**Kick-off: 750 W AC servo motor, 80 mm frame**

Our robot and machine-axis customers buy drives and cable sets from us, but their 750 W motors come from elsewhere. We want our own brushless AC servo motor, with position feedback built in. Plan for 50,000 a year on our own lines and tooling. It is a mid-priced component: cost counts, but not ahead of a dependable rating.

**Performance**
- 750 W at 3000 rpm, 2.4 N m continuous, 7.1 N m peak, and 6000 rpm top speed at reduced torque.
- Our 200 V class three-phase drive supplies 4.1 A continuous and 12.3 A peak.
- Rotor inertia at most 1.1 kg cm², for fast indexing.
- Incremental feedback, 20 bits a turn, serial over RS-485, from the drive's 5 V supply.

**Fit**
- Mounting face 80 mm square, pilot 70 h7 and 3 mm high, four M5 bolts on a 90 mm circle.
- Shaft 19 h6, ending 35 mm from the mounting face, with a 6 mm key and an M5 end thread.
- Existing cable plugs: JAE JN8FT04SJ1 for power and JN6FR07SM1 for feedback, both entering from the same side.
- At most 125 mm behind the mounting face, and 60 mm from the axis to the top of the sockets.
- At most 2.6 kg, because many of these ride on a moving arm.

**Loads and surroundings**
- 392 N across the middle of the shaft extension and 147 N along it, in either direction.
- Full continuous rating in still air at 40 °C, bolted to an aluminium plate of 170 × 160 × 12 mm, with the winding inside class B (130 °C).
- IP67 with the plugs fitted, except at the shaft. There it must keep out dust and splashed oil.
- The customer's technician must be able to reach the feedback electronics without disturbing the rotor.

Processes and suppliers are open.

The designer's answer:

**What has to fit in 125 mm**

Power and speed give the torque: 750 W / 314 rad/s = 2.39 N m. The drive fixes the current, so I need 2.4 / 4.1 = 0.59 N m per ampere. The 80 mm frame fixes the stator at about 75 mm outside. What is left to choose is the air-gap diameter, the stack length and the magnet.

Ferrite magnets would be cheap, but they give perhaps 0.35 T in the gap where sintered NdFeB gives about 0.95 T. A 40 mm stack would grow to about 109 mm, and the motor would pass 180 mm. So it is NdFeB, in the SH grade for heat.

Inertia sets the diameter. At equal torque, the inertia of core and magnets rises with the square of the gap diameter. With a 42.4 mm stator bore and a 40 mm stack I count 0.34 kg cm² for the magnets, 0.33 for the core and about 0.28 for shaft, rings and the rest: 0.95 in all. A 50 mm bore would shorten the stack to 29 mm, but bring the total to about 1.2, over the limit.

I take ten poles and twelve teeth, with a winding factor of 0.933. Each tooth has 50 turns of 0.8 mm wire, and four coils in series make a phase. The flux per pole is 2/π × 0.95 T × 13.1 mm × 40 mm = 0.32 mWb. That gives 5 × 200 × 0.933 × 0.32 mWb / √2 = 0.21 V s/rad per phase, and 3 × 0.21 × 4.1 = 2.6 N m in the gap, or about 2.5 at the shaft. At 3000 rpm the line voltage is about 114 V, which leaves the drive room for the winding's own drop.

Twelve teeth and ten poles cog 60 times a turn, every 6°. I split the magnets into two rows set 3° apart, half that step, so that the main cogging cancels.

**Getting the copper in**

A one-piece stator ring is the simpler stamping, but a winding needle needs a free path through every slot, and copper then fills about 35%. Single teeth can be wound from outside. Half a slot has 49 mm², and 50 turns bring 25 mm² of copper, or 51%. At 35% the copper loss would be nearly half as high again. So the stator is twelve T-shaped packs of 0.35 mm electrical steel, 114 sheets each, which lock to each other by a round dovetail in the yoke.

At this volume the die stacks and interlocks the sheets itself. The nine sheets at each end are cut back by 0.85 mm, so that the 0.8 mm skirts of the moulded coil formers lie flush in the slot. A folded polyester film covers the steel between the skirts, and its flap parts neighbouring phases. A ring-shaped circuit board is soldered to two pins on each tooth. It makes all the series links and the star point, which would otherwise be ten hand-made joints.

The rotor core is 80 sheets of 0.5 mm, in two identical packs, one turned over to give the stagger. Magnets are bonded between small ribs and banded with glass tape. At 6000 rpm, 96 g of magnet at 18.7 mm radius pulls the 0.15 × 40 mm band with 113 N, or 19 MPa, which is light for glass tape. The running gap over the band is 0.45 mm.

**A housing with 2.5 mm walls**

Around a 75 mm stator in an 80 mm frame, the flats are only about 2.5 mm thick. A die-cast body would need a draft on its core; one degree over 73 mm is 1.3 mm, half the wall. A steel body would add nearly 0.5 kg and bring the motor to about 2.8 kg. I extrude the body in 6063, saw it and bore it. The flange and rear bracket have bosses and pockets, so those are die-cast in A380 and turned where they fit something. The faces where they meet stay bare, so that they conduct to earth.

The body is shrunk over the stator at 170 °C, 0.10 to 0.13 mm tight. At 112 °C, my estimate for the body at full load, aluminium outgrows steel by 11e-6 × 75 × 92 = 0.076 mm. If roughness and the stator's tolerance leave only 0.008 mm, the walls still press with about 0.5 MPa, and the fit holds 0.12 × 0.5 MPa × π × 75 × 40 × 37.5 mm³ = 21 N m against the 7.1 N m peak. That is why the seat is bored to within 0.03 mm. The stator's outside has no tolerance in the model yet; with roughness, it may take only 0.016 mm of the fit.

**Shaft and bearings**

Bearing centres are 69.5 mm apart, and the side load acts 27.5 mm ahead of the front one. The front bearing carries 392 × 97 / 69.5 = 547 N, the rear one 155 N. So the front gets a 6004 and the rear a 6002.

The front bearing locates the shaft. Its aluminium seat starts 0.02 mm tight and loses that when hot, so a stamped steel retainer with four M3 screws clamps the outer ring. The rear bearing slides with 0.01 mm of play in a steel liner cast into the bracket. Bare aluminium would open by another 0.03 mm when hot. A wave washer preloads both bearings with 60 N.

The shaft is C45. Bending at the circlip groove is 392 × 21.5 / 673 mm³ = 12.5 MPa before the notch effect, so stiffness and standard bearing bores set its diameters.

**Reading the angle without another bearing**

An encoder with two 5 mm bearings of its own and a 6 mm flexible coupling would add 16 mm, and take the motor to about 129 mm. Instead a glass disc sits on the motor shaft, and two opposite heads read it. Their mean cancels the disc's run-out and the shaft's side shift. The disc has 512 lines; 20 bits need each line divided by 2048. A microcontroller on the board's rear face does that from the heads' sine and cosine. If the signals fill 70% of its 12-bit converters' range, they swing 1400 counts to each side, and a line gives about 2π × 1400 = 8800 steps, four times the need. An RS-485 driver beside it sends the angle to the drive. A brass hub slides on the shaft to set the 1.5 mm optical gap, and a set screw locks it on a flat.

The cover is moulded in PBT-GF30 with a tower for the encoder socket, and closed by a stamped steel lid. Both sockets are bought, to suit the given plugs. Three phase leads drop through a window in the body to a keyed plug on the connection board. The earth lead goes to a screw on a bare tab of the body, and five thin wires join the encoder socket to its board.

**Sealing and assembly order**

O-rings of 1.5 mm cord sit in 1.2 mm glands, a 20% squeeze, at the flange, the bracket and the cover. The gaskets under the power socket and the lid are squeezed to hard stops, so screw torque doesn't decide their seal. A double-lip seal runs on the shaft; at 6000 rpm its land moves at 6.3 m/s. Above 4 m/s the land needs about 55 HRC, so the C45 must be induction-hardened there, which the model doesn't show yet. Nitrile rubber would stand that speed, but the body's 112 °C is above its usual 100 °C. The lip seal and the O-rings are therefore fluorocarbon rubber, which stands both the heat and the speed but costs more.

The wound stator goes into the hot body from the front. Power leads and earth are fastened through the open rear, then the bracket closes it. The rotor, already held in the flange, enters between centres against the magnets' pull. Then come disc, carrier, board, cover and lid. The angle between magnets and disc is measured and stored in the encoder. A technician reaches the board by taking off the lid, and changes it without moving the rotor. The stored angle must then be written again. The shrunk-in stator is not repairable.

**Check against the brief**

- Continuous torque 2.4 N m: about 2.5 calculated, a thin margin; to be tested.
- Peak 7.1 N m: the iron saturates, and I estimate 7.2; to be tested.
- 6000 rpm: the band's stress allows it, and so does the seal's rubbing speed once its land is hardened; balance, seal heat and drive control to be tested.
- Inertia 1.1 kg cm²: met, about 0.95.
- Feedback: the five wires carry 5 V, RS-485 and the shield; 20-bit resolution depends on the controller's program, and like the accuracy is to be tested. The board sits on the hot bracket: its chips are rated for 125 °C, but its JST GH connector only for 85 °C, so a hotter-rated one must replace it.
- Mounting, shaft and plug interfaces: met, with an 80 mm face, pilot 70 h7 × 3 and four 6 mm holes on 90 mm; shaft 19 h6 ending at 35 mm, 6 mm key, M5 thread; and the mating JAE sockets, both on top.
- Length 125 mm: met, 113.4 over the longest screw's head.
- Height 60 mm: met, 53 at the encoder socket.
- Mass 2.6 kg: met, 2.3.
- Shaft loads: met for strength; even a fivefold notch effect makes the groove's 12.5 MPa only 63, and C45 endures over 200 MPa in reversed bending. With both loads always present and the thrust adding to the preload, the front bearing's rated life is only (9400 N / 680 N)³ = 2600 million turns, or about 15,000 h at 3000 rpm. The brief sets no life, so the customers must say whether that is enough, or the front bearing must grow.
- Winding 130 °C: to be tested. I estimate 128 °C, good to 10 K, with about 50 W lost in the hot copper. This is the weakest point, and the first motor needs a heat run. If heat or torque fails, the stack must be lengthened; 5 mm more would still keep the limits on length, inertia and mass. There is no sensor in the winding; the drive has to model the heat. The body may pass 100 °C, so it carries a warning label. A label doesn't stop a burn, so the motor's instructions must also require a guard on the machine wherever a hand can reach, one that doesn't shut in the heat.
- IP67, and dust and oil at the shaft: to be tested, with the body at its 112 °C.
- Access to the electronics: met.
- Cost: not costed, which has to be done before tooling is ordered. Twelve wound teeth and two optical heads are where I have spent money for the rating and the length.

design.py (build123d, millimetres) builds the pieces and their assembly, and ends with product, the parts list, where each made piece names the folder of its shop programs. Its other words: bodies: what moves as one, the first standing still; joins: how the copies of a body hold; joints: a tree, each at 0 in the pose drawn; cables: drawn only; order: each copy with the way it comes from, and how far; show: about six seconds of the product at work; stands: false if it is held, hung or bolted down; mounted: what a wall, door or bench holds; part_of: the larger machine; in_place: wound, tied or threaded where it sits; yearly: how many are made in a year; spec: the ratings, loads, sizes and flows of such a product; drives: what moves each axis; tools: tool points with their payload; tolerances: datums, sizes and fits that matter, by piece. Part 1 of 2:

FILE: design.py
"""AC servo motor, 750 W at 3000 rpm, 80 mm frame, with a 20-bit optical encoder.

Pieces are drawn as seen from the rear: x to the right, y up, z along the shaft toward the encoder.
Names that begin with Z_ are depths behind the mounting face.
"""
import math

from build123d import *


# Frame outline
FRAME = 80
HALF = FRAME / 2
CHANNEL = 26.5                      # from the axis to the walls of the corner channels
EDGE_R, CHANNEL_R = 3.5, 6.5
TIE = (35.7, 22)                    # tie screws; the other three follow at quarter turns
EAR = TIE[::-1]                     # cover screws, likewise
CLEAR = {2.5: 2.9, 3: 3.4, 4: 4.5}  # clearance holes
PITCH = {2.5: 0.45, 3: 0.5, 4: 0.7, 5: 0.8}
LEAD_IN = 0.4

# Flange: servo mounting face of the 80 mm frame, pilot 70 h7 and four M5 bolts on a 90 circle
PILOT_D, PILOT_H, PILOT_CHAMFER = 70, 3, 0.8
BOLT_CIRCLE, BOLT_HOLE = 90, 6
PLATE_T, PLATE_R, NECK_T = 8, 5.5, 1.5
NOTCH_W, NOTCH_DEPTH = 8.6, 4.8
CAST_DRAFT, CORE_DRAFT, CAST_R = 1.5, 3.5, 0.6
STOCK = 0.5                         # on the castings' machined faces
SEAL_BORE, SEAL_D, SEAL_W, SEAL_SUNK, SEAL_STOP_D = 20, 30, 5, 0.2, 28.5
FRONT_BEARING = (20, 27, 42, 12)    # 6004 ZZ C3: bore, inner ring, outside, width
FRONT_SEAT_D = FRONT_BEARING[2] - 0.02  # N7
CLIP_ROOM_D, CLIP_ROOM = 36, 0.6
LUG_D, LUG_TAP_L = 7, 7.5
RETAINER, RETAINER_R = (37, 60, 1.5), 25.5  # bore, outside, thickness; its four screws
RETAINER_NIP = 0.2                  # the outer ring stands so far proud of its boss, and stays clamped when the flange is hot
FLANGE_POCKET = (25.2, 34.6, 1.5)   # inner and outer radius, floor
LIGHTENING = (5, 7)                 # cored holes in the lobes: diameter, depth
RIB_W, FLANGE_RIBS = 3, 8

# Spigots and their O-rings
SPIGOT_D, SPIGOT_BORE, SPIGOT_H, SPIGOT_PLAY = 76, 70, 5, 0.04
CORD, GLAND_DEPTH, GLAND_W, GLAND_LAND = 1.5, 1.2, 2, 1.3
RAMP_L, RAMP_ANGLE = 1.5, 20        # at the mouth of each bore that an O-ring enters

# Body
BODY_L, BODY_EDGE = 73, 0.3
BODY_BORE, COUNTERBORE_L = 74, 5.5
GROOVES, GROOVE_FIRST, GROOVE_PITCH, GROOVE_W, GROOVE_DEPTH = 11, 15.3, 0.7, 0.5, 0.1
TAP_DEPTH = 10
WINDOW = (12.8, 8, 1.5)             # under the power socket: across, along, corner
EARTH_R, EARTH_TAB = 31.5, (6, 4.5)  # the earth screw, on x; width and thickness of its tab
STATOR_KEY_D, STATOR_KEY_PLAY = 71, 0.2  # the key in front of the tab clocks the stator by its board

# Rear bracket
BRACKET_T = 3.5
REAR_BEARING = (15, 20.4, 32, 9)    # 6002 ZZ: bore, inner ring, outside, width
REAR_BOSS_D, REAR_BOSS_H, REAR_SEAT_PLAY = 41, 8, 0.01
LINER_D, LINER_GROOVE = 35, (2, 0.4)  # the bearing slides in a cast-in steel liner; width and depth of its groove
WAVE = (25.2, 32, 0.35, 2)          # wave washer: bore, outside, strip, fitted height
WAVE_GAP = 20                       # degrees between its ends
DECK_D, DECK_H, DECK_BORE = 60, SPIGOT_H, 20  # the encoder's seat, which also centres the cover
DECK_RECESS = (37, 1.6)             # centres the encoder carrier: diameter, depth
DECK_PLAY = 0.24                    # in the cover's moulded mouth
BRACKET_POCKET = (21, 27)           # inner and outer radius

# Stator
TEETH, STACK, SHEET, LAYERS, END_LAYERS = 12, 40, 0.35, 114, 9
SHEET_PITCH = STACK / LAYERS        # with the sheet's coat
TOOTH_ANGLE, FIRST_TOOTH = 360 / TEETH, 255
STATOR_D, STATOR_BORE = 75, 42.4
STATOR_FIT, STATOR_LEAD_IN = 0.1, 1  # the body is shrunk on at 170 C
STATOR_SEAT_LIMITS = (-0.03, 0)     # on the body's seat, which then still grips the stator at rated heat
TOOTH_W, SHOE_W, SHOE_TIP, SHOE_BACK, YOKE_FACE = 6, 8.4, 21.6, 22.2, 33.3
DOVETAIL_D, DOVETAIL_AT, DOVETAIL_OUT, DOVETAIL_PLAY = 1.2, 36.2, 0.4, 0.03
INTERLOCK_D, INTERLOCK_FIT = 1.6, 0.02  # pegs, sheared half a sheet deep, each tight in the pit of the next sheet
STATOR_INTERLOCKS = [(26, 0), (34.4, 0)]
SKIRT_T, SKIRT_L, FORMER_PLAY, SADDLE_T = 0.8, 2.9, 0.05, 1
INNER_FLANGE, OUTER_FLANGE, FLANGE_T = (10.8, 4), (16.8, 6), 0.8  # width, height
PAD_W, PAD_BACK, PAD_H = 8.6, 35.8, 3.4
TERMINAL_D, TERMINAL_R, TERMINAL_SPREAD, TERMINAL_L, TERMINAL_SUNK = 1, 34.6, 4.2, 7.2, 2.4  # spread: degrees to each side of the tooth
TERMINAL_FIT = 0.1                  # the pin's knurled foot cuts its own seat
TURNS, WIRE_D, COIL_BUILD = 50, 0.8, 4.3  # grade 2, 0.884 at most over the enamel: nested layers of 12, 11, 12, 9 and 6, which cross at the tooth's end
TAIL_H, TAIL_SLOT = 4.2, 1.8
FILM, FILM_OVER, FILM_PLAY, FLAP_END = 0.2, 3.5, 0.05, 21.2  # slot liner: thickness, length past the stack, off the slot's middle, end of its flap
STAR_BOARD, STAR_HOLE = (44.4, 72.4, 1.2), 1.4  # bore, outside, thickness; holes for the terminal pins
MOULD_DRAFT = 0.6

# Motor plug on the connection board
PHASES = "UVW"                      # on power pins 1, 2, 3, and on the ways of the plug from the outside in
MOTOR_HEADER, MOTOR_HEADER_R, MOTOR_HEADER_ANGLE = (9, 10, 5.6), 27.3, FIRST_TOOTH - TOOTH_ANGLE / 2
MOTOR_PITCH, MOTOR_TAIL_STAGGER, MOTOR_TAIL_HOLE, MOTOR_PLUG_OUT = 3, 2.8, 1.1, 5

# Rotor
POLES, ROTOR_D, CORE_D, STAGGER = 10, 41.2, 34, 3
ROTOR_SHEET = 0.5
ROTOR_LAYERS = round(STACK / ROTOR_SHEET)
MAGNET_ARC, MAGNET_EDGE, BOND, BAND_T = 33, 2, 0.1, 0.15
CORE_RIB = (0.8, 0.7)               # width, height
CORE_KEY, CORE_KEY_PLAY = (3, 1.4), 0.1  # the shaft's groove for the sheets' tongue: width, depth
RING_D, RING_BORE, RING_T, RING_HOLE, RING_HOLE_R = 39.6, 22.2, 1.5, 2.5, 14.5

# Shaft: 19 h6 with a DIN 6885 keyway and an M5 end thread
SHAFT_D, SHAFT_OUT, SHAFT_STEP, SHAFT_CHAMFER = 19, 35, 4, 0.5
SEAL_LAND_D = SEAL_BORE - 0.1       # within 20 h11, for a DIN 3760 seal; the front bearing passes over it without touching
KEY_W, KEY_L, KEYWAY_L, KEYWAY_DEPTH, KEY_ANGLE = 6, 22, 25, 3.5, -30
KEYWAY_W = KEY_W - 0.02             # P9
END_TAP, END_TAP_L, END_CENTRE_D = 5, 10, 6.4
SHAFT_CLIP = (19, 1.2, 1.3)         # DIN 471 20: groove, thickness, groove width
COLLAR_D, CORE_BORE, SHOULDER_D, STUB_D = 25, 22, 18, 8
BEARING_FIT, CORE_FIT, HUB_PLAY = 0.012, 0.03, 0.02
STUB_FLAT, STUB_CENTRE_D = (0.5, 7.5), 3  # depth and length of the flat; centre hole

# Encoder
HUB_D, HUB_L, HUB_FLANGE_D, HUB_FLANGE_T, HUB_NOSE_H, HUB_SCREW_DOWN = 15, 6, 19, 1.2, 1.3, 3.6
DISC_D, DISC_BORE, DISC_T = 32, 12, 1
HUB_NOSE_D = DISC_BORE - 0.1        # the disc is centred by its track, on a mandrel, before the glue sets
CARRIER_D, CARRIER_BORE, CARRIER_WALL, CARRIER_PILOT_H, CARRIER_PLAY = 44, 34, 1.6, 1.4, 0.1
PILLAR_R, PILLAR_D, PILLAR_ANGLE = 24, 7.5, 60
SLEEVE, SLEEVE_PROUD = (2.7, 4.5, 10), 0.2  # steel sleeves in the pillars take the screws' force: bore, outside, length
PEG_D, PEG_HOLE, PEG_HOLE_L, PEG_R, PEG_ANGLES = 1.5, 1.6, 2, 21.6, (20, 200)
TRACK_R, DETECTOR_ANGLES = 13, (60, 240)  # two opposite heads: their mean cancels the disc's run-out and any side shift of the shaft
DETECTOR, OPTICAL_GAP = (5, 5, 0.9), 1.5
CONTROLLER, LINE_DRIVER, LINE_DRIVER_R = (7, 7, 0.9), (6, 4.9, 1.7), 10  # on the board's rear face
ENCODER_BOARD_D, ENCODER_BOARD_T = 56, 1.6
HEADER_R, HEADER_ANGLE, HEADER, HEADER_PITCH = 21.5, 120, (4.1, 9.5, 4.25), 1.25  # JST SM05B-GHS-TB

# Encoder cover and lid
COVER_L, EAR_T = 22.2, 6.5
COVER_WALL, COVER_FLOOR, COVER_MOUTH_L = 2.3, 3, 4.5
RELIEF = (15, 32)                   # corner of the reliefs behind the ears
RELIEF_SLOPE = 31                   # where the slope below a relief meets the channel's floor
TIE_POCKET = (30.5, 16.7, 4.5, 9.5)  # its two walls, corner radius, depth
TOWER_X, TOWER_W, TOWER_TOP, TOWER_L = -17.9, 20, 48, 14.8
TOWER_BEVEL, TOWER_EDGE_R = (2.4, 5.5), 0.8  # along, down
LID_T, LID_INSET = 1, 0.2
GASKET_T, GASKET_GAP = 1, 0.7       # closed-cell silicone foam, free and squeezed between hard stops
LID_STOP_D = 5.2
LID_SCREWS = [TIE, (-6, TIE[0]), (-TIE[0], -TIE[1]), (TIE[1], -TIE[0])]
LONG_SCREW = (-EAR[1], EAR[0])
LID_BOSS_D, LID_PILOT_D, LID_PILOT_L = 8.4, 2.5, 9.5

# Encoder socket: JAE JN6CR07PM2, for the plug JN6FR07SM1; its contacts and their latches are drawn plain
SIGNAL_SHROUD, SIGNAL_SHROUD_H, SIGNAL_WALL = (9.8, 7.2), 5, 1
SIGNAL_FROM_REAR, SIGNAL_PLUG_SCREWS = 6.2, (15.4, 8)
SIGNAL_SUNK, SIGNAL_PLAY, INSERT_L = 5, 0.1, 3
SIGNAL_PIN_D, SIGNAL_PITCH, SIGNAL_PIN_UP = 0.6, 1.7, 4
SIGNAL_PINS = [((k - 1.5) * SIGNAL_PITCH, SIGNAL_PITCH / 2) for k in range(4)] + [((k - 1) * SIGNAL_PITCH, -SIGNAL_PITCH / 2) for k in range(3)]

# Power socket: JAE JN8AT04NJ1, for the plug JN8FT04SJ1; its contacts and their latches are drawn plain
Z_POWER = 72.7
POWER_BASE, POWER_BASE_H, POWER_BASE_R, POWER_EAR_R, POWER_BLEND_R = (27.4, 17.4), 4.7, 2.4, 5, 1.2
POWER_SCREWS, POWER_PLUG_SCREWS, POWER_PLUG_TAP_L = 22, (22, 12), 3.8
POWER_COUNTERBORE = (5.6, 2.4)
POWER_SHROUD, POWER_SHROUD_H, POWER_WALL = (14.6, 6.9), 4.1, 0.9
MOAT, MOAT_DEPTH = (17.6, 10.6), 1
POWER_SLEEVE_H, POWER_STOP_D, POWER_STOP_H = 0.5, 4.2, 0.8  # its feet leave the solid silicone gasket squeezed by a fifth
POWER_PIN_D, POWER_PITCH, POWER_PIN_AHEAD, POWER_PIN_UP, EARTH_PIN_UP = 1, 3, 0.8, 3.9, 4.7
POWER_PINS = [((k - 1.5) * POWER_PITCH, POWER_PIN_AHEAD) for k in range(4)]
BARREL, BARREL_WALL, BARREL_SUNK = 0.8, 0.2, 0.7  # crimp barrels: below the socket's floor, wall, inside its underside

# Labels
LABEL_T, CAUTION, Z_CAUTION = 0.1, (32.5, 13), 44.3
TRIANGLE_SIDE, Z_TRIANGLE, TRIANGLE_DOWN = 12, 48, 3

# Stations along the shaft
Z_BODY = PLATE_T + NECK_T
Z_BRACKET = Z_BODY + BODY_L
Z_COVER = Z_BRACKET + BRACKET_T
Z_DECK = Z_COVER + DECK_H
Z_LID = Z_COVER + COVER_L + GASKET_GAP
Z_SEAL = SEAL_SUNK - PILOT_H
Z_FRONT_BEARING = 4
Z_COLLAR = Z_FRONT_BEARING + FRONT_BEARING[3]
Z_STACK = 24.5
Z_STACK_END = Z_STACK + STACK
Z_STAR_BOARD = Z_STACK_END + OUTER_FLANGE[1]
Z_EARTH = Z_BRACKET - COUNTERBORE_L
Z_REAR_BEARING = 75
Z_WAVE = Z_REAR_BEARING + REAR_BEARING[3]
Z_STUB_END = 99
Z_ENCODER_BOARD = Z_DECK + SLEEVE[2]
Z_DISC = Z_ENCODER_BOARD - DETECTOR[2] - OPTICAL_GAP - DISC_T
Z_SIGNAL = Z_COVER + EAR_T + TOWER_L - SIGNAL_FROM_REAR
Z_WINDOW = Z_POWER + 0.8

BASE = (Align.CENTER, Align.CENTER, Align.MIN)
TOP = (Align.CENTER, Align.CENTER, Align.MAX)


def polar(radius, angle):
    return radius * math.cos(math.radians(angle)), radius * math.sin(math.radians(angle))


def lean(height, angle=CORE_DRAFT):
    """How far a wall of that height leans by its draft."""
    return abs(height) * math.tan(math.radians(angle))


def quarters(*points):
    """The points, and their copies at each quarter turn."""
    turned = [list(points)]
    for _ in range(3):
        turned.append([(-y, x, *rest) for x, y, *rest in turned[-1]])
    return [p for quarter in turned for p in quarter]


def rounded(corners):
    """A face through corners (x, y, radius), listed anticlockwise."""
    with BuildSketch(mode=Mode.PRIVATE) as outline:
        Polygon(*[c[:2] for c in corners], align=None)
        for x, y, radius in corners:
            if radius:
                fillet(outline.vertices().sort_by_distance((x, y, 0))[0], radius)
    return outline.sketch


def inset(corners, by):
    """The same outline, moved inward all round."""
    moved = []
    for before, (x, y, radius), after in zip(corners[-1:] + corners, corners, corners[1:] + corners[:1]):
        a, b = (Vector(x, y) - Vector(before[:2])).normalized(), (Vector(after[:2]) - Vector(x, y)).normalized()
        shift = Vector(-a.Y - b.Y, a.X + b.X) * by / (1 + a.dot(b))
        moved.append((x + shift.X, y + shift.Y, radius and radius - by * math.copysign(1, a.cross(b).Z)))
    return moved


def drafted(corners, z, height):
    """An outline at z and its copy at z + height, smaller by a moulding's draft: the two sections of a loft."""
    return [level(z) * rounded(corners), level(z + height) * rounded(inset(corners, lean(height, MOULD_DRAFT)))]


def half_section(points):
    """A face through points (radius, z), to be revolved about z."""
    with BuildSketch(Plane.XZ, mode=Mode.PRIVATE) as half:
        Polygon(*points, align=None)
    return half.sketch


def level(z):
    return Plane.XY.offset(z)


def roots(part, *places):
    """The whole circles of a part that lie nearest to the places (radius, z)."""
    circles = [edge for edge in part.edges().filter_by(GeomType.CIRCLE) if edge.is_closed]
    return [min(circles, key=lambda edge: math.dist((edge.radius, edge.arc_center.Z), place)) for place in places]


FRAME_CORNERS = quarters((HALF, CHANNEL, EDGE_R), (CHANNEL, CHANNEL, CHANNEL_R), (CHANNEL, HALF, EDGE_R))
TIES, EARS = quarters(TIE), quarters(EAR)
PILLARS = [polar(PILLAR_R, PILLAR_ANGLE + 120 * k) for k in range(3)]
PEGS = [polar(PEG_R, angle) for angle in PEG_ANGLES]
LUGS = quarters((RETAINER_R, 0))
ROTOR_INTERLOCKS = [polar(RING_HOLE_R, (2 * k + 1) * 360 / POLES) for k in range(POLES // 2)]
TOOTH_ANGLES = [FIRST_TOOTH + k * TOOTH_ANGLE for k in range(TEETH)]
TERMINALS = [polar(TERMINAL_R, side * TERMINAL_SPREAD) for side in (-1, 1)]
SLOT_SLOPE = math.tan(math.radians(TOOTH_ANGLE / 2))


def spigot(diameter, shoulder, way, play=SPIGOT_PLAY):
    """Section of a spigot with its O-ring groove, from the shoulder to the tip; way is +1 or -1 along z."""
    r = (diameter - play) / 2
    root = diameter / 2 - GLAND_DEPTH
    steps = [(r, 0), (r, GLAND_LAND), (root, GLAND_LAND), (root, GLAND_LAND + GLAND_W), (r, GLAND_LAND + GLAND_W),
             (r, SPIGOT_H - LEAD_IN), (r - LEAD_IN, SPIGOT_H)]
    return [(radius, shoulder + way * z) for radius, z in steps]


def ramp(diameter, face, way):
    """Section of the lead-in for an O-ring, from the face into its bore."""
    return [(diameter / 2 + lean(RAMP_L, RAMP_ANGLE), face), (diameter / 2, face + way * RAMP_L)]


# ---------------------------------------------------------------- housing

Z_FRONT_BOSS = Z_COLLAR - RETAINER_NIP
Z_SEAL_STOP, Z_CLIP_ROOM = Z_SEAL + SEAL_W, Z_FRONT_BEARING - CLIP_ROOM


def flange_cores():
    """The die's pins for the four bolt holes and the four tie holes."""
    with BuildPart(mode=Mode.PRIVATE) as pins:
        with Locations(level(-STOCK)), PolarLocations(BOLT_CIRCLE / 2, 4, 45):
            Cone(BOLT_HOLE / 2 - 0.15, BOLT_HOLE / 2 - 0.7, PLATE_T + STOCK, align=BASE)
        with Locations(level(NOTCH_DEPTH)), Locations(*TIES):
            Cone(CLEAR[4] / 2 - 0.15, CLEAR[4] / 2 - 0.55, Z_BODY + STOCK - NOTCH_DEPTH, align=BASE)
    return pins.part


def flange_lightening():
    """Blind cores in the four lobes that have no screw."""
    d, depth = LIGHTENING
    with BuildPart(mode=Mode.PRIVATE) as cores:
        with Locations(level(Z_BODY + STOCK)), Locations(*EARS):
            Cone(d / 2 - lean(depth), d / 2, depth, align=TOP)
        fillet(cores.edges().group_by(Axis.Z)[0], 1)
    return cores.part


def flange_casting():
    """The flange as it leaves the die, parted at the back of its plate. Origin on the mounting face."""
    inner, outer, floor = FLANGE_POCKET
    seat, pilot, spigot_r = FRONT_BEARING[2] / 2 - STOCK / 2, PILOT_D / 2 + STOCK, SPIGOT_D / 2 + STOCK
    neck_end, boss_end = Z_BODY + STOCK, Z_FRONT_BOSS + STOCK
    with BuildPart(mode=Mode.PRIVATE) as casting:
        with BuildSketch(level(PLATE_T)):
            RectangleRounded(FRAME, FRAME, PLATE_R)
        extrude(amount=-PLATE_T - STOCK, taper=CAST_DRAFT)
        extrude(level(PLATE_T) * rounded(FRAME_CORNERS), NECK_T + STOCK, taper=CAST_DRAFT)
        revolve(half_section([(0, -PILOT_H), (pilot, -PILOT_H), (pilot + lean(PILOT_H), 0), (0, 0)]), Axis.Z)
        revolve(half_section([(spigot_r + lean(SPIGOT_H), Z_BODY), (spigot_r, Z_BODY + SPIGOT_H), (SPIGOT_BORE / 2, Z_BODY + SPIGOT_H), (outer, neck_end), (outer, Z_BODY)]), Axis.Z)
        # the bearing's boss, with four lugs for the retainer's screws
        with BuildSketch(level(neck_end)) as boss:
            Circle(inner - 0.2)
            with Locations(*LUGS):
                Circle(LUG_D / 2)
            fillet(boss.vertices().filter_by(lambda v: abs(v.X * v.Y) > 1), 1.5)
        extrude(amount=boss_end - neck_end, taper=CORE_DRAFT)
        # pockets between the ribs
        with BuildSketch(level(neck_end)) as pockets:
            Circle(outer - 0.2)
            Circle(inner + 0.2, mode=Mode.SUBTRACT)
            with Locations(*LUGS):
                Circle(LUG_D / 2 + 0.4, mode=Mode.SUBTRACT)
            with PolarLocations((inner + outer) / 2, FLANGE_RIBS):
                Rectangle(outer, RIB_W, mode=Mode.SUBTRACT)
            fillet(pockets.vertices(), 2)
        extrude(amount=floor - neck_end, taper=CORE_DRAFT, mode=Mode.SUBTRACT)
        fillet(casting.edges().filter_by_position(Axis.Z, floor - 0.01, floor + 0.01), 1.2)
        add(flange_lightening(), mode=Mode.SUBTRACT)
        # cored bores for the seal and the bearing
        revolve(half_section([
            (0, -PILOT_H), (SEAL_D / 2 - STOCK / 2, -PILOT_H), (SEAL_STOP_D / 2 - STOCK, Z_SEAL_STOP), (SEAL_STOP_D / 2 - STOCK + 0.1, Z_CLIP_ROOM + STOCK),
            (CLIP_ROOM_D / 2 - STOCK, Z_FRONT_BEARING + STOCK), (seat - lean(FRONT_BEARING[3]), Z_FRONT_BEARING + STOCK),
            (seat, boss_end), (0, boss_end)]), Axis.Z, mode=Mode.SUBTRACT)
        fillet(roots(casting.part, (pilot, -STOCK), (spigot_r, neck_end), (seat, Z_FRONT_BEARING + STOCK)), CAST_R)
        # notches for the tie screws, open to the edge
        with BuildSketch(level(-STOCK)):
            with PolarLocations(0, 4):
                with Locations((TIE[0] + NOTCH_W / 2, TIE[1])):
                    SlotCenterToCenter(NOTCH_W, NOTCH_W)
        extrude(amount=NOTCH_DEPTH + STOCK, taper=CORE_DRAFT, mode=Mode.SUBTRACT)
        add(flange_cores(), mode=Mode.SUBTRACT)
    return casting.part


def make_flange():
    seat = FRONT_SEAT_D / 2
    with BuildPart() as flange:
        add(flange_casting())
        # mounting face and pilot; the face and spigot for the body
        revolve(half_section([(PILOT_D / 2 - PILOT_CHAMFER, -PILOT_H), (FRAME, -PILOT_H), (FRAME, 0), (PILOT_D / 2, 0), (PILOT_D / 2, PILOT_CHAMFER - PILOT_H)]),
                Axis.Z, mode=Mode.SUBTRACT)
        revolve(half_section([(FRAME, Z_BODY), *spigot(SPIGOT_D, Z_BODY, 1), (FRAME, Z_BODY + SPIGOT_H)]), Axis.Z, mode=Mode.SUBTRACT)
        # seal bore, relief for the inner ring, bearing seat, the boss's end face
        revolve(half_section([
            (0, -PILOT_H), (SEAL_D / 2 + LEAD_IN, -PILOT_H), (SEAL_D / 2, LEAD_IN - PILOT_H), (SEAL_D / 2, Z_SEAL_STOP), (SEAL_STOP_D / 2, Z_SEAL_STOP),
            (SEAL_STOP_D / 2, Z_CLIP_ROOM), (CLIP_ROOM_D / 2, Z_CLIP_ROOM), (CLIP_ROOM_D / 2, Z_FRONT_BEARING),
            (seat, Z_FRONT_BEARING), (seat, Z_FRONT_BOSS - LEAD_IN), (seat + LEAD_IN, Z_FRONT_BOSS), (HALF, Z_FRONT_BOSS),
            (HALF, Z_FRONT_BOSS + STOCK), (0, Z_FRONT_BOSS + STOCK)]), Axis.Z, mode=Mode.SUBTRACT)
        with Locations(level(Z_FRONT_BOSS)), Locations(*LUGS):
            Hole(3 / 2, LUG_TAP_L)
            Hole((3 - PITCH[3]) / 2, LUG_TAP_L + 3 * PITCH[3])
        with Locations(*TIES):
            Hole(CLEAR[4] / 2)
        with PolarLocations(BOLT_CIRCLE / 2, 4, 45):
            Hole(BOLT_HOLE / 2)
    return flange.part


def make_bearing_retainer():
    """Clamps the front bearing's outer ring against its shoulder."""
    bore, outside, thickness = RETAINER
    with BuildPart() as plate:
        with BuildSketch():
            Circle(outside / 2)
            Circle(bore / 2, mode=Mode.SUBTRACT)
            with Locations(*LUGS):
                Circle(CLEAR[3] / 2, mode=Mode.SUBTRACT)
        extrude(amount=thickness)
    return plate.part


def body_section():
    """The extruded profile, with a rib in its bore for the earth screw, and fine grooves along both side faces."""
    with BuildSketch(mode=Mode.PRIVATE) as profile:
        add(rounded(FRAME_CORNERS))
        Circle(BODY_BORE / 2, mode=Mode.SUBTRACT)
        with Locations(((EARTH_R + BODY_BORE / 2) / 2, 0)):
            Rectangle(BODY_BORE / 2 - EARTH_R, EARTH_TAB[0])
        with Locations((EARTH_R, 0)):
            Circle(EARTH_TAB[0] / 2)
        heights = [way * (GROOVE_FIRST + k * GROOVE_PITCH) for way in (-1, 1) for k in range(GROOVES)]
        with Locations(*[(side * HALF, y) for side in (-1, 1) for y in heights]):
            Polygon((GROOVE_DEPTH, 0), (0, GROOVE_W / 2), (-GROOVE_DEPTH, 0), (0, -GROOVE_W / 2), align=None, mode=Mode.SUBTRACT)
    return profile.sketch


def body_edge():
    """What the chamfer takes off the body's front edge; it shows as a seam beside the flange."""
    with BuildPart(mode=Mode.PRIVATE) as edge:
        Box(FRAME + 2, FRAME + 2, 2 * BODY_EDGE, align=BASE)
        extrude(level(2 * BODY_EDGE) * rounded(inset(FRAME_CORNERS, -BODY_EDGE)), -2 * BODY_EDGE, taper=45, mode=Mode.SUBTRACT)
    return edge.part


def make_body():
    """Origin on the front face. The stator goes in from the front; boring leaves only a key and the earth tab of the rib."""
    mouth, seat, key = SPIGOT_D / 2, (STATOR_D - STATOR_FIT) / 2, STATOR_KEY_D / 2
    shoulder, tab_top = Z_STACK_END - Z_BODY, Z_EARTH - Z_BODY
    with BuildPart() as body:
        extrude(body_section(), BODY_L)
        add(body_edge(), mode=Mode.SUBTRACT)
        revolve(half_section([
            (0, 0), *ramp(SPIGOT_D, 0, 1), (mouth, COUNTERBORE_L), (seat, COUNTERBORE_L + STATOR_LEAD_IN), (seat, shoulder), (key, shoulder),
            (key, tab_top - EARTH_TAB[1]), (0, tab_top - EARTH_TAB[1])]), Axis.Z, mode=Mode.SUBTRACT)
        revolve(half_section([(0, BODY_L), *ramp(SPIGOT_D, BODY_L, -1), (mouth, tab_top), (0, tab_top)]), Axis.Z, mode=Mode.SUBTRACT)
        with Locations((EARTH_R, 0, tab_top)):
            Hole(3 / 2, EARTH_TAB[1])
        for face, size, places in ((Plane(z_dir=(0, 0, -1), x_dir=(1, 0, 0), origin=(0, 0, 0)), 4, [(x, -y) for x, y in TIES]), (level(BODY_L), 3, TIES + EARS)):
            with Locations(face), Locations(*places):
                Hole(size / 2, TAP_DEPTH)
                Hole((size - PITCH[size]) / 2, TAP_DEPTH + 3 * PITCH[size])
        # window for the motor leads, and the power socket's two threads
        top = Plane(origin=(0, HALF, 0), x_dir=(1, 0, 0), z_dir=(0, 1, 0))
        with BuildSketch(top):
            with Locations((0, Z_BODY - Z_WINDOW)):
                RectangleRounded(*WINDOW)
            with Locations((0, Z_BODY - Z_POWER)), GridLocations(POWER_SCREWS, 0, 2, 1):
                Circle(2.5 / 2)
        extrude(amount=-6, mode=Mode.SUBTRACT)
    return body.part


DECK_TOP, REAR_SEAT_END = BRACKET_T + DECK_H, Z_WAVE + WAVE[3] - Z_BRACKET


def liner_outside():
    """The bearing liner's outside as (radius, z). The casting shrinks into its groove and its knurl."""
    r, middle, (width, depth) = LINER_D / 2, (REAR_SEAT_END - REAR_BOSS_H) / 2, LINER_GROOVE
    return [(r, -REAR_BOSS_H), (r, middle - width / 2), (r - depth, middle - width / 2), (r - depth, middle + width / 2), (r, middle + width / 2), (r, REAR_SEAT_END)]


def make_bearing_liner():
    """In the rear bracket's coordinates."""
    seat = (REAR_BEARING[2] + REAR_SEAT_PLAY) / 2
    with BuildPart() as liner:
        revolve(half_section([*liner_outside(), (seat, REAR_SEAT_END), (seat, LEAD_IN - REAR_BOSS_H), (seat + LEAD_IN, -REAR_BOSS_H)]), Axis.Z)
    return liner.part


def bracket_casting():
    """The rear bracket as it leaves the die, parted at the front of its plate. Origin on the face that meets the body."""
    inner, outer = BRACKET_POCKET
    spigot_r, deck_r = SPIGOT_D / 2 + STOCK, DECK_D / 2 + STOCK
    recess_r, recess_floor = DECK_RECESS[0] / 2 - STOCK, DECK_TOP - DECK_RECESS[1] + STOCK
    with BuildPart(mode=Mode.PRIVATE) as casting:
        extrude(level(-STOCK) * rounded(FRAME_CORNERS), BRACKET_T + 2 * STOCK, taper=CAST_DRAFT)
        revolve(half_section([(spigot_r + lean(SPIGOT_H), 0), (spigot_r, -SPIGOT_H), (SPIGOT_BORE / 2, -SPIGOT_H), (SPIGOT_BORE / 2 - 0.3, -1.3), (SPIGOT_BORE / 2 - 1.5, 0)]), Axis.Z)
        revolve(half_section([(0, BRACKET_T), (deck_r + lean(DECK_H), BRACKET_T), (deck_r, DECK_TOP + STOCK), (0, DECK_TOP + STOCK)]), Axis.Z)
        revolve(half_section([(0, 0), (0, -REAR_BOSS_H), (REAR_BOSS_D / 2, -REAR_BOSS_H), (inner - 0.15, 0)]), Axis.Z)
        # ring pocket under the deck
        with BuildSketch(level(-STOCK)):
            Circle(outer)
            Circle(inner + 0.2, mode=Mode.SUBTRACT)
        extrude(amount=BRACKET_T + STOCK, taper=CORE_DRAFT, mode=Mode.SUBTRACT)
        fillet(casting.edges().filter_by_position(Axis.Z, BRACKET_T - 0.01, BRACKET_T + 0.01), 1)
        # room of the liner, way for the shaft, recess for the encoder carrier
        revolve(half_section([
            (0, -REAR_BOSS_H), *liner_outside(), (DECK_BORE / 2 + 0.3, REAR_SEAT_END), (DECK_BORE / 2, recess_floor), (recess_r - 0.2, recess_floor),
            (recess_r, DECK_TOP + STOCK), (0, DECK_TOP + STOCK)]), Axis.Z, mode=Mode.SUBTRACT)
        fillet(roots(casting.part, (spigot_r, -STOCK), (deck_r, BRACKET_T + STOCK), (recess_r - 0.2, recess_floor)), CAST_R)
    return casting.part


def make_rear_bracket():
    recess_r, recess_floor = DECK_RECESS[0] / 2, DECK_TOP - DECK_RECESS[1]
    with BuildPart() as bracket:
        add(bracket_casting())
        # face and spigot for the body; face, spigot and deck for the cover and the encoder
        revolve(half_section([(FRAME, 0), *spigot(SPIGOT_D, 0, -1), (FRAME, -SPIGOT_H)]), Axis.Z, mode=Mode.SUBTRACT)
        revolve(half_section([
            (FRAME, BRACKET_T), *spigot(DECK_D, BRACKET_T, 1, DECK_PLAY), (recess_r + LEAD_IN, DECK_TOP), (recess_r, DECK_TOP - LEAD_IN), (recess_r, recess_floor),
            (0, recess_floor), (0, DECK_TOP + 1), (FRAME, DECK_TOP + 1)]), Axis.Z, mode=Mode.SUBTRACT)
        with BuildSketch(level(DECK_TOP)):
            with Locations(*TIES, *EARS):
                Circle(CLEAR[3] / 2)
            with Locations(*PILLARS):
                Circle(2.5 / 2)
        extrude(amount=-DECK_TOP, mode=Mode.SUBTRACT)
        with Locations((*PEGS[0], DECK_TOP)):
            Hole(PEG_HOLE / 2, PEG_HOLE_L)
    return bracket.part


def cover_corners(tower=False):
    """Outline of the cover behind its ears: three lobes are cut back for their screws, the fourth stays whole, beside the tower."""
    near, far = RELIEF
    side = TOWER_X - TOWER_W / 2
    cut_back = quarters((HALF, CHANNEL, EDGE_R), (RELIEF_SLOPE, CHANNEL, 5), (RELIEF_SLOPE + CHANNEL - far, far, 2.5), (near, far, 3), (near, HALF, 1.5))
    top = [(side + TOWER_W, HALF, 0), (side + TOWER_W, TOWER_TOP + 1, 0), (side, TOWER_TOP + 1, 0)] if tower else [(side, HALF, EDGE_R)]
    return [*cut_back[:5], *top, (side, CHANNEL, CHANNEL_R), (-HALF, CHANNEL, EDGE_R), *cut_back[10:]]


def lid_outline():
    return rounded(inset(cover_corners(), LID_INSET))


def room_corners():
    """Outline of the room inside the cover, at the lid: it follows the walls and goes round the screw bosses."""
    boss_r, small = LID_BOSS_D / 2, 1.2
    flat, side = HALF - COVER_WALL, TOWER_X - TOWER_W / 2 + COVER_WALL
    near, far = (size - COVER_WALL for size in RELIEF)
    boss_x, boss_y, top_x = TIE[0] - boss_r, TIE[1] - boss_r, LID_SCREWS[1][0]
    slope = RELIEF_SLOPE + CHANNEL - COVER_WALL * math.sqrt(2)
    lobes = quarters((flat, boss_y, small), (boss_x, boss_y, 4), (boss_x, slope - boss_x, 1), (slope - far, far, 1), (near, far, 5), (near, flat, small))
    under_tower = [(top_x + boss_r, flat, small), (top_x + boss_r, boss_x, 4), (top_x - boss_r, boss_x, 4), (top_x - boss_r, flat, small),
                   (side, flat, small), (side, slope + side, 3), (-boss_x, slope - boss_x, 1), (-boss_x, boss_y, 4), (-flat, boss_y, small)]
    return [*lobes[:6], *under_tower, *lobes[12:]]


def tie_pockets(grow=0.0):
    """The four pockets in the cover's front that clear the bracket screws; grow gives the walls round them."""
    x, y, radius, depth = TIE_POCKET
    x, y, out = x - grow, y - grow, HALF + 0.6
    corners = quarters((x, y, radius + grow), (out, y, 0), (out, CHANNEL + 4, 0), (x, CHANNEL + 4, 0))
    with BuildPart(mode=Mode.PRIVATE) as pockets:
        for k in range(4):
            extrude(rounded(corners[4 * k:4 * k + 4]), depth + grow, taper=MOULD_DRAFT)
    return pockets.part


def tower_top():
    """The plane that the encoder plug seats on, in the cover's own coordinates."""
    return Plane(origin=(TOWER_X, TOWER_TOP, Z_SIGNAL - Z_COVER), x_dir=(1, 0, 0), z_dir=(0, 1, 0))


def tower_trim():
    """What lies above the tower's top face and its bevel."""
    along, down = TOWER_BEVEL
    with BuildPart(mode=Mode.PRIVATE) as trim:
        with BuildSketch(Plane.YZ.offset(TOWER_X)):
            Polygon((TOWER_TOP - down, EAR_T), (TOWER_TOP + 30, EAR_T), (TOWER_TOP + 30, EAR_T + TOWER_L), (TOWER_TOP, EAR_T + TOWER_L),
                    (TOWER_TOP, EAR_T + along), align=None)
        extrude(amount=TOWER_W / 2 + 1, both=True)
    return trim.part


def tower_edges(cover):
    """The edges that run up the tower's two sides: along its bevel, and at its back."""
    high = cover.edges().filter_by(lambda edge: edge.center().Y > HALF + 2 and abs(edge.center().X - TOWER_X) > TOWER_W / 2 - 0.5)
    return high.filter_by(lambda edge: edge.bounding_box().size.Y > TOWER_BEVEL[1] - 0.5)


def tower_holes():
    """Seat of the encoder socket, the way for its wires, and the holes for four inserts."""
    w, l = (size + 2 * SIGNAL_PLAY for size in SIGNAL_SHROUD)
    with BuildPart(mode=Mode.PRIVATE) as holes:
        with BuildSketch(tower_top()):
            RectangleRounded(w, l, 0.7)
        extrude(amount=-SIGNAL_SUNK, taper=MOULD_DRAFT)
        with BuildSketch(tower_top().offset(-SIGNAL_SUNK)):
            RectangleRounded(w - 1.8, l - 1.8, 0.7)
        extrude(amount=HALF - COVER_WALL - 1.5 - TOWER_TOP + SIGNAL_SUNK, taper=MOULD_DRAFT)
        with Locations(tower_top()), GridLocations(*SIGNAL_PLUG_SCREWS, 2, 2):
            Cylinder(2.6 / 2, INSERT_L + 1, align=TOP)
    return holes.part


def cover_hollow():
    """The room for the encoder, less the walls of the screw pockets and the collar round the mouth."""
    with BuildPart(mode=Mode.PRIVATE) as hollow:
        loft(drafted(room_corners(), COVER_L, COVER_FLOOR - COVER_L))
        add(tie_pockets(COVER_WALL), mode=Mode.SUBTRACT)
        Cone(DECK_D / 2 + COVER_WALL, DECK_D / 2 + COVER_WALL - lean(COVER_MOUTH_L), COVER_MOUTH_L, align=BASE, mode=Mode.SUBTRACT)
    return hollow.part


def cover_cores():
    """Blind cores from the front, where the cover would be solid: the top screw boss and the roots of the ears."""
    ears = [p for k, p in enumerate(quarters((RELIEF[0] + 1, EAR[1] - 0.5))) if k != 1]
    with BuildPart(mode=Mode.PRIVATE) as cores:
        with Locations(LID_SCREWS[1]):
            Cone(2.3, 2.1, COVER_L - LID_PILOT_L - COVER_WALL, align=BASE)
        with Locations(*ears):
            Cone(1.55, 1.5, EAR_T - COVER_WALL, align=BASE)
    return cores.part


def make_encoder_cover():
    """Origin on the face that meets the rear bracket."""
    mouth = DECK_D / 2
    with BuildPart() as cover:
        loft(drafted(FRAME_CORNERS, EAR_T, -EAR_T))
        loft(drafted(cover_corners(tower=True), EAR_T, TOWER_L))
        extrude(level(EAR_T + TOWER_L) * lid_outline(), COVER_L - EAR_T - TOWER_L)
        add([tie_pockets(), tower_trim(), cover_hollow(), tower_holes()], mode=Mode.SUBTRACT)
        fillet(tower_edges(cover.part), TOWER_EDGE_R)
        revolve(half_section([(0, 0), *ramp(DECK_D, 0, 1), (mouth, COVER_MOUTH_L), (0, COVER_MOUTH_L)]), Axis.Z, mode=Mode.SUBTRACT)
        with BuildSketch():
            with Locations(*[ear for ear in EARS if ear != LONG_SCREW]):
                Circle(CLEAR[3] / 2 + 0.07)
        extrude(amount=EAR_T, taper=MOULD_DRAFT, mode=Mode.SUBTRACT)
        # the lid is screwed down on five collars, which set the gasket's squeeze
        with Locations(level(COVER_L)), Locations(*LID_SCREWS, LONG_SCREW):
            Cylinder(LID_STOP_D / 2, GASKET_GAP, align=BASE)
        with Locations((*LONG_SCREW, COVER_L + GASKET_GAP)):
            Cone(CLEAR[3] / 2, CLEAR[3] / 2 + 0.22, COVER_L + GASKET_GAP, align=TOP, mode=Mode.SUBTRACT)
        with Locations(level(COVER_L + GASKET_GAP)), Locations(*LID_SCREWS):
            Cone(LID_PILOT_D / 2 - lean(LID_PILOT_L, MOULD_DRAFT), LID_PILOT_D / 2, LID_PILOT_L, align=TOP, mode=Mode.SUBTRACT)
        add(cover_cores(), mode=Mode.SUBTRACT)
    return cover.part


def make_lid(thickness=LID_T, hole=CLEAR[3]):
    with BuildPart() as lid:
        with BuildSketch():
            add(lid_outline())
            with Locations(*LID_SCREWS, LONG_SCREW):
                Circle(hole / 2, mode=Mode.SUBTRACT)
        extrude(amount=thickness)
    return lid.part


def make_lid_gasket():
    """A full-face gasket, which also insulates the lid from the board"""
    return make_lid(GASKET_T, LID_STOP_D + 0.1)


# ---------------------------------------------------------------- stator

def core_sheet(outline, thickness, interlocks):
    """A lamination: each interlock is a peg above and a pit below."""
    with BuildPart(mode=Mode.PRIVATE) as sheet:
        extrude(outline, thickness)
        with Locations(*interlocks):
            with Locations(level(thickness)):
                Cylinder((INTERLOCK_D + INTERLOCK_FIT) / 2, thickness / 2, align=BASE)
            Cylinder(INTERLOCK_D / 2, thickness / 2, align=BASE, mode=Mode.SUBTRACT)
    return sheet.part


# The three faces of a half slot, which the liner lies on
SLOT_IN, SLOT_OUT, SLOT_SIDE = SHOE_BACK, YOKE_FACE, TOOTH_W / 2


def stator_outline(end=False):
    """One tooth with its twelfth of the yoke, along x. The end sheets are cut back, so that the formers' skirts lie flush in the slot."""
    half_angle, recess = TOOTH_ANGLE / 2, SKIRT_T + FORMER_PLAY if end else 0
    side, yoke = SLOT_SIDE - recess, SLOT_OUT + recess
    tip = [(SLOT_IN - 3, side)] if end else [(SLOT_IN - 3, SHOE_W / 2), (SHOE_TIP, SHOE_W / 2), (SLOT_IN, side)]
    tooth = [*tip, (yoke, side), (yoke, yoke * SLOT_SLOPE), (HALF, HALF * SLOT_SLOPE)]
    with BuildSketch(mode=Mode.PRIVATE) as outline:
        Polygon(*[(x, -y) for x, y in tooth], *tooth[::-1], align=None)
        Circle(STATOR_D / 2, mode=Mode.INTERSECT)
        Circle(STATOR_BORE / 2, mode=Mode.SUBTRACT)
        with Locations(Rot(0, 0, half_angle) * Pos(DOVETAIL_AT, DOVETAIL_OUT)):
            Circle(DOVETAIL_D / 2)
        with Locations(Rot(0, 0, -half_angle) * Pos(DOVETAIL_AT, DOVETAIL_OUT)):
            Circle(DOVETAIL_D / 2 + DOVETAIL_PLAY, mode=Mode.SUBTRACT)
    return outline.sketch


def make_stator_lamination():
    return core_sheet(stator_outline(), SHEET, STATOR_INTERLOCKS)


def make_end_lamination():
    return core_sheet(stator_outline(end=True), SHEET, STATOR_INTERLOCKS)


def slot_line(x, off):
    """The y at x of a line that runs so far beside the middle of the slot."""
    return x * SLOT_SLOPE - off / math.cos(math.radians(TOOTH_ANGLE / 2))


def former_pits():
    """Room for the pegs of the stack's last sheet."""
    with BuildPart(mode=Mode.PRIVATE) as pits:
        with Locations(*STATOR_INTERLOCKS):
            Cylinder(INTERLOCK_D / 2 + 0.1, SHEET / 2 + 0.05, align=BASE)
    return pits.part

def make_coil_former():
    """Origin on the axis, in the end face of the stack. Its two skirts reach into the slots, under the ends of the liners."""
    (inner_w, inner_h), (outer_w, outer_h) = INNER_FLANGE, OUTER_FLANGE
    skirt = [(SLOT_IN - SKIRT_T, SLOT_SIDE - SKIRT_T), (SLOT_OUT + SKIRT_T, SLOT_SIDE - SKIRT_T), (SLOT_OUT + SKIRT_T, outer_w / 2), (SLOT_OUT, outer_w / 2),
             (SLOT_OUT, SLOT_SIDE), (SLOT_IN, SLOT_SIDE), (SLOT_IN, inner_w / 2), (SLOT_IN - SKIRT_T, inner_w / 2)]
    with BuildPart() as former:
        # the saddle over the tooth's end, between two flanges
        with BuildSketch(Plane.YZ.offset(SLOT_IN - SKIRT_T)):
            add(rounded([(-SLOT_SIDE, 0, 0), (SLOT_SIDE, 0, 0), (SLOT_SIDE, SADDLE_T, 0.9), (-SLOT_SIDE, SADDLE_T, 0.9)]))
        extrude(amount=SLOT_OUT - SLOT_IN + 2 * SKIRT_T)
        for front, back, width, height in ((SLOT_IN - FLANGE_T, SLOT_IN, inner_w, inner_h), (SLOT_OUT, SLOT_OUT + FLANGE_T, outer_w, outer_h),
                                           (SLOT_OUT + FLANGE_T / 2, PAD_BACK, PAD_W, PAD_H)):
            with BuildSketch():
                with Locations(((front + back) / 2, 0)):
                    Rectangle(back - front, width)
            extrude(amount=height, taper=MOULD_DRAFT)
        with BuildSketch():
            Polygon(*skirt, align=None)
            Polygon(*[(x, -y) for x, y in skirt[::-1]], align=None)
        extrude(amount=-SKIRT_L)
        add(former_pits(), mode=Mode.SUBTRACT)
        # holes for two terminal pins, and slots that lead the wire to them
        with Locations(level(PAD_H)), Locations(*TERMINALS):
            Hole((TERMINAL_D - TERMINAL_FIT) / 2, TERMINAL_SUNK)
        with Locations(*[(SLOT_OUT + FLANGE_T / 2, y, PAD_H) for _, y in TERMINALS]):
            Box(2 * FLANGE_T, TAIL_SLOT, outer_h, align=BASE, mode=Mode.SUBTRACT)
    return former.part


def slot_liner_back():
    """The corners of the liner's outer face: shoe, tooth, yoke, and the flap that parts the phases."""
    return [(SLOT_IN, slot_line(SLOT_IN, 2 * FILM_PLAY + FILM)), (SLOT_IN, SLOT_SIDE), (SLOT_OUT, SLOT_SIDE),
            (SLOT_OUT, slot_line(SLOT_OUT, FILM_PLAY)), (FLAP_END, slot_line(FLAP_END, FILM_PLAY))]


def make_slot_liner():
    """Wraps one side of a coil all round; the flap stands open for winding. Origin in the middle of the stack."""
    start, *folds, end = slot_liner_back()
    flap_in = Vector(end) + Vector(polar(FILM, TOOTH_ANGLE / 2 - 90))
    face = [(flap_in.X, flap_in.Y, 0), (SLOT_OUT - FILM, slot_line(SLOT_OUT - FILM, FILM_PLAY + FILM), FILM), (SLOT_OUT - FILM, SLOT_SIDE + FILM, FILM),
            (SLOT_IN + FILM, SLOT_SIDE + FILM, FILM), (SLOT_IN + FILM, start[1], 0)]
    with BuildPart() as liner:
        with BuildSketch():
            add(rounded([(*start, 0), *[(*fold, 2 * FILM) for fold in folds], (*end, 0), *face]))
        extrude(amount=STACK / 2 + FILM_OVER, both=True)
        # along the tooth it ends with the stack, where the wire turns
        with Locations(*[(YOKE_FACE, 0, way * (STACK / 2 + FILM_OVER)) for way in (-1, 1)]):
            Box(YOKE_FACE, 2 * (SLOT_SIDE + 2 * FILM), 2 * FILM_OVER, mode=Mode.SUBTRACT)
    return liner.part


def make_coil():
    """Its turns are drawn as one body, with both ends led to the pins. Origin in the middle of the stack."""
    half_w, half_l = SLOT_SIDE + FILM, STACK / 2 + SADDLE_T
    inner, outer = SLOT_IN + FILM, SLOT_OUT - FILM
    thinnest = slot_line(inner, FILM_PLAY + FILM) - half_w
    with BuildPart() as coil:
        for x, build in ((inner, thinnest), (inner + (COIL_BUILD - thinnest) / SLOT_SLOPE, COIL_BUILD), (outer, COIL_BUILD)):
            with BuildSketch(Plane.YZ.offset(x)):
                RectangleRounded(2 * (half_w + build), 2 * (half_l + build), build + SADDLE_T)
        loft(ruled=True)
        with BuildSketch(Plane.YZ):
            RectangleRounded(2 * half_w, 2 * half_l, SADDLE_T)
        extrude(amount=YOKE_FACE, mode=Mode.SUBTRACT)
        fillet([edge for face in coil.faces().filter_by(Axis.X) for edge in face.inner_wires()[0].edges()], WIRE_D / 2)
        with BuildSketch(Plane.YZ.offset(outer)):
            with Locations(*[(y, STACK / 2 + TAIL_H) for _, y in TERMINALS]):
                Circle(WIRE_D / 2)
        extrude(amount=TERMINALS[0][0] - TERMINAL_D / 2 - outer)
    return coil.part


def motor_way(phase):
    """A phase's place across the motor plug, outward from its middle."""
    return (1 - PHASES.index(phase)) * MOTOR_PITCH


def motor_tail(phase):
    """A phase's solder tail under the motor header; the outer two stand back, for creepage."""
    return -MOTOR_TAIL_STAGGER * bool(motor_way(phase)), motor_way(phase)


ON_BOARD = Rot(0, 0, MOTOR_HEADER_ANGLE) * Pos(MOTOR_HEADER_R, 0) * Rot(0, 0, -90)  # the motor header, with y outward


def star_board_outline():
    """The notch straddles the body's key."""
    bore, outside, _ = STAR_BOARD
    with BuildSketch(mode=Mode.PRIVATE) as outline:
        Circle(outside / 2)
        Circle(bore / 2, mode=Mode.SUBTRACT)
        with Locations((outside / 2, 0)):
            RectangleRounded(outside - STATOR_KEY_D + 1.2, EARTH_TAB[0] + 2 * STATOR_KEY_PLAY, 0.6, mode=Mode.SUBTRACT)
    return outline.sketch


def make_connection_board():
    """Its holes stand in close pairs, so it goes on only with each pair on one coil."""
    with BuildPart() as board:
        with BuildSketch():
            add(star_board_outline())
            with PolarLocations(0, TEETH, FIRST_TOOTH), Locations(*TERMINALS):
                Circle(STAR_HOLE / 2, mode=Mode.SUBTRACT)
            with Locations(ON_BOARD), Locations(*[motor_tail(phase) for phase in PHASES]):
                Circle(MOTOR_TAIL_HOLE / 2, mode=Mode.SUBTRACT)
        extrude(amount=STAR_BOARD[2])
    return board.part


def make_terminal_pin():
    with BuildPart() as pin:
        Cylinder(TERMINAL_D / 2, TERMINAL_L, align=BASE)
        chamfer(pin.edges().filter_by(GeomType.CIRCLE), 0.3)
    return pin.part


def motor_plug_nose(play=0.0):
    """The part of the motor plug that enters the header, along x. Two bevelled corners key it."""
    depth, width, height = MOTOR_HEADER
    y, low, high = width / 2 - 0.8 + play, 1.1 - play, height - 0.7 + play
    with BuildPart(mode=Mode.PRIVATE) as nose:
        with BuildSketch(Plane.YZ.offset(2.5 - depth / 2)):
            Polygon((-y, low), (y, low), (y, high - 0.8), (y - 0.8, high), (0.8 - y, high), (-y, high - 0.8), align=None)
        extrude(amount=depth - 2.5 + MOTOR_PLUG_OUT)
    return nose.part


def make_motor_header():
    """Side entry; it opens along x."""
    with BuildPart() as header:
        Box(*MOTOR_HEADER, align=BASE)
        add(motor_plug_nose(0.03), mode=Mode.SUBTRACT)
        with Locations(*[motor_tail(phase) for phase in PHASES]):
            Cylinder(MOTOR_TAIL_HOLE / 2 - 0.1, STAR_BOARD[2] + 0.6, align=TOP)
    return header.part


def make_motor_plug():
    """Drawn in the header's coordinates, with its latch on top."""
    depth, _, height = MOTOR_HEADER
    with BuildPart() as plug:
        add(motor_plug_nose())
        with Locations((depth / 2 + 1.5, 0, height - 1)):
            Box(1.5, 3, 1.2, align=BASE)
        with Locations((depth / 2 + 0.5, 0, height)):
            Box(7, 3, 0.6, align=BASE)
    return plug.part


def make_earth_lug():
    """A ring terminal for M3; its crimp barrel lies along x."""
    with BuildPart() as lug:
        with BuildSketch():
            Circle(2.9)
            with Locations((4, 0)):
                Rectangle(8, 2.4)
            Circle(1.6, mode=Mode.SUBTRACT)
        extrude(amount=0.6)
        with Locations(Pos(6, 0, 1.3) * Rot(0, 90, 0)):
            Cylinder(1.25, 4)
            Cylinder(0.7, 4, mode=Mode.SUBTRACT)
    return lug.part


# ---------------------------------------------------------------- rotor

def shaft_steps():
    """Diameter and rear end of each step of the shaft, from the output end."""
    return [(SHAFT_D, -SHAFT_STEP), (SEAL_LAND_D, Z_FRONT_BEARING), (FRONT_BEARING[0] + BEARING_FIT, Z_COLLAR), (COLLAR_D, Z_STACK - RING_T),
            (CORE_BORE + CORE_FIT, Z_STACK_END + RING_T + 1), (SHOULDER_D, Z_REAR_BEARING), (REAR_BEARING[0] + BEARING_FIT, Z_WAVE + 1),
            (STUB_D - HUB_PLAY, Z_STUB_END)]


def shaft_profile():
    """The shaft's outline as (radius, z), with a chamfer wherever something is slid or pressed on."""
    (out, z0), (land, z1), (front, z2), (collar, z3), (core, z4), (shoulder, z5), (rear, z6), (stub, z7) = [(d / 2, z) for d, z in shaft_steps()]
    c = SHAFT_CHAMFER
    return [(out - c, -SHAFT_OUT), (out, c - SHAFT_OUT), (out, z0), (land, z0 + 1), (land, z1), (front, z1 + c), (front, z2), (collar, z2), (collar, z3),
            (core, z3), (core, z4 - 1), (core - 0.3, z4), (shoulder, z4), (shoulder, z5), (rear, z5), (rear, z6 - c), (rear - c, z6), (stub, z6),
            (stub, z7 - 0.3), (stub - 0.3, z7)]


def make_shaft():
    """Origin in the plane of the mounting face; both keyways and the flat for the disc hub look along x."""
    groove_d, _, groove_w = SHAFT_CLIP
    with BuildPart() as shaft:
        revolve(half_section([(0, -SHAFT_OUT), *shaft_profile(), (0, Z_STUB_END)]), Axis.Z)
        with BuildSketch(level(Z_FRONT_BEARING)):
            Circle(COLLAR_D / 2)
            Circle(groove_d / 2, mode=Mode.SUBTRACT)
        extrude(amount=-groove_w, mode=Mode.SUBTRACT)
        with BuildSketch(Plane.YZ.offset(SHAFT_D / 2 - KEYWAY_DEPTH)):
            with Locations((0, -SHAFT_OUT)):
                SlotOverall(2 * KEYWAY_L, KEYWAY_W, rotation=90)
        extrude(amount=KEYWAY_DEPTH, mode=Mode.SUBTRACT)
        with BuildSketch(Plane.YZ.offset(CORE_BORE / 2 - CORE_KEY[1])):
            with Locations((0, (Z_STACK + Z_REAR_BEARING) / 2)):
                SlotCenterToCenter(Z_REAR_BEARING - Z_STACK, CORE_KEY[0], rotation=90)
        extrude(amount=2 * CORE_KEY[1], mode=Mode.SUBTRACT)
        with Locations((STUB_D / 2, 0, Z_STUB_END)):
            Box(2 * STUB_FLAT[0], STUB_D, STUB_FLAT[1], align=TOP, mode=Mode.SUBTRACT)
        with Locations(Pos(0, 0, -SHAFT_OUT) * Rot(180, 0, 0)):
            CounterSinkHole(END_TAP / 2, END_CENTRE_D / 2, END_TAP_L, counter_sink_angle=60)
            Hole((END_TAP - PITCH[END_TAP]) / 2, END_TAP_L + 3 * PITCH[END_TAP])
        with Locations((0, 0, Z_STUB_END)):
            Cone(0, STUB_CENTRE_D / 2, lean(STUB_CENTRE_D / 2, 60), align=TOP, mode=Mode.SUBTRACT)
    return shaft.part


def make_key():
    """Its round end lies in the end of the keyway."""
    with BuildPart() as key:
        with BuildSketch(Plane.YZ):
            SlotOverall(2 * KEY_L, KEY_W, rotation=90)
        extrude(amount=KEY_W)
        chamfer(key.edges().filter_by(Axis.X, reverse=True), 0.3)
        split(bisect_by=Plane.XY)
    return key.part


def rotor_outline():
    """The ribs on its rim space the magnets. They stand off the tongue by half the stagger, so that a pack turned over gives the second row."""
    with BuildSketch(mode=Mode.PRIVATE) as outline:
        Circle(CORE_D / 2)
        with PolarLocations(CORE_D / 2, POLES, 180 / POLES - STAGGER / 2):
            Rectangle(2 * CORE_RIB[1], CORE_RIB[0])
        Circle(CORE_BORE / 2, mode=Mode.SUBTRACT)
        with Locations((CORE_BORE / 2, 0)):
            RectangleRounded(2 * (CORE_KEY[1] - CORE_KEY_PLAY), CORE_KEY[0] - CORE_KEY_PLAY, 0.3)
    return outline.sketch


def make_rotor_lamination():
    return core_sheet(rotor_outline(), ROTOR_SHEET, ROTOR_INTERLOCKS)


def make_magnet():
    """Crowned: its back is flatter than its face."""
    back, half_arc = CORE_D / 2 + BOND, MAGNET_ARC / 2
    with BuildPart() as magnet:
        with BuildSketch():
            with BuildLine():
                seat = ThreePointArc(polar(back, half_arc), (back, 0), polar(back, -half_arc))
                crown = ThreePointArc(polar(back + MAGNET_EDGE, -half_arc), (ROTOR_D / 2, 0), polar(back + MAGNET_EDGE, half_arc))
                Line(seat @ 1, crown @ 0)
                Line(crown @ 1, seat @ 0)
            make_face()
        extrude(amount=STACK / 2 - 0.1, dir=(0, 0, 1))
    return magnet.part


def make_magnet_band():
    """Glass tape, wound tight over both rows of magnets and cured."""
    return make_ring(ROTOR_D, ROTOR_D + 2 * BAND_T, STACK)


def make_balance_ring():
    """Its holes take the balancing weights, and clear the pegs of the last sheet."""
    with BuildPart() as ring:
        with BuildSketch():
            Circle(RING_D / 2)
            Circle(RING_BORE / 2, mode=Mode.SUBTRACT)
            with PolarLocations(RING_HOLE_R, POLES):
                Circle(RING_HOLE / 2, mode=Mode.SUBTRACT)
        extrude(amount=RING_T)
    return ring.part


# ---------------------------------------------------------------- encoder

def make_disc_hub():
    """Origin under the disc. It slides on the stub to set the optical gap; its set screw, along x, bears on the flat."""
    bore, nose_r = STUB_D / 2, HUB_NOSE_D / 2
    with BuildPart() as hub:
        revolve(half_section([
            (bore + 0.3, -HUB_L), (HUB_D / 2, -HUB_L), (HUB_D / 2, -HUB_FLANGE_T), (HUB_FLANGE_D / 2, -HUB_FLANGE_T), (HUB_FLANGE_D / 2, 0),
            (nose_r, 0), (nose_r, HUB_NOSE_H - 0.3), (nose_r - 0.3, HUB_NOSE_H), (bore, HUB_NOSE_H), (bore, 0.3 - HUB_L)]), Axis.Z)
        with BuildSketch(Plane.YZ):
            with Locations((0, -HUB_SCREW_DOWN)):
                Circle(3 / 2)
        extrude(amount=HUB_D, mode=Mode.SUBTRACT)
    return hub.part


def make_code_disc():
    return make_ring(DISC_BORE, DISC_D, DISC_T)
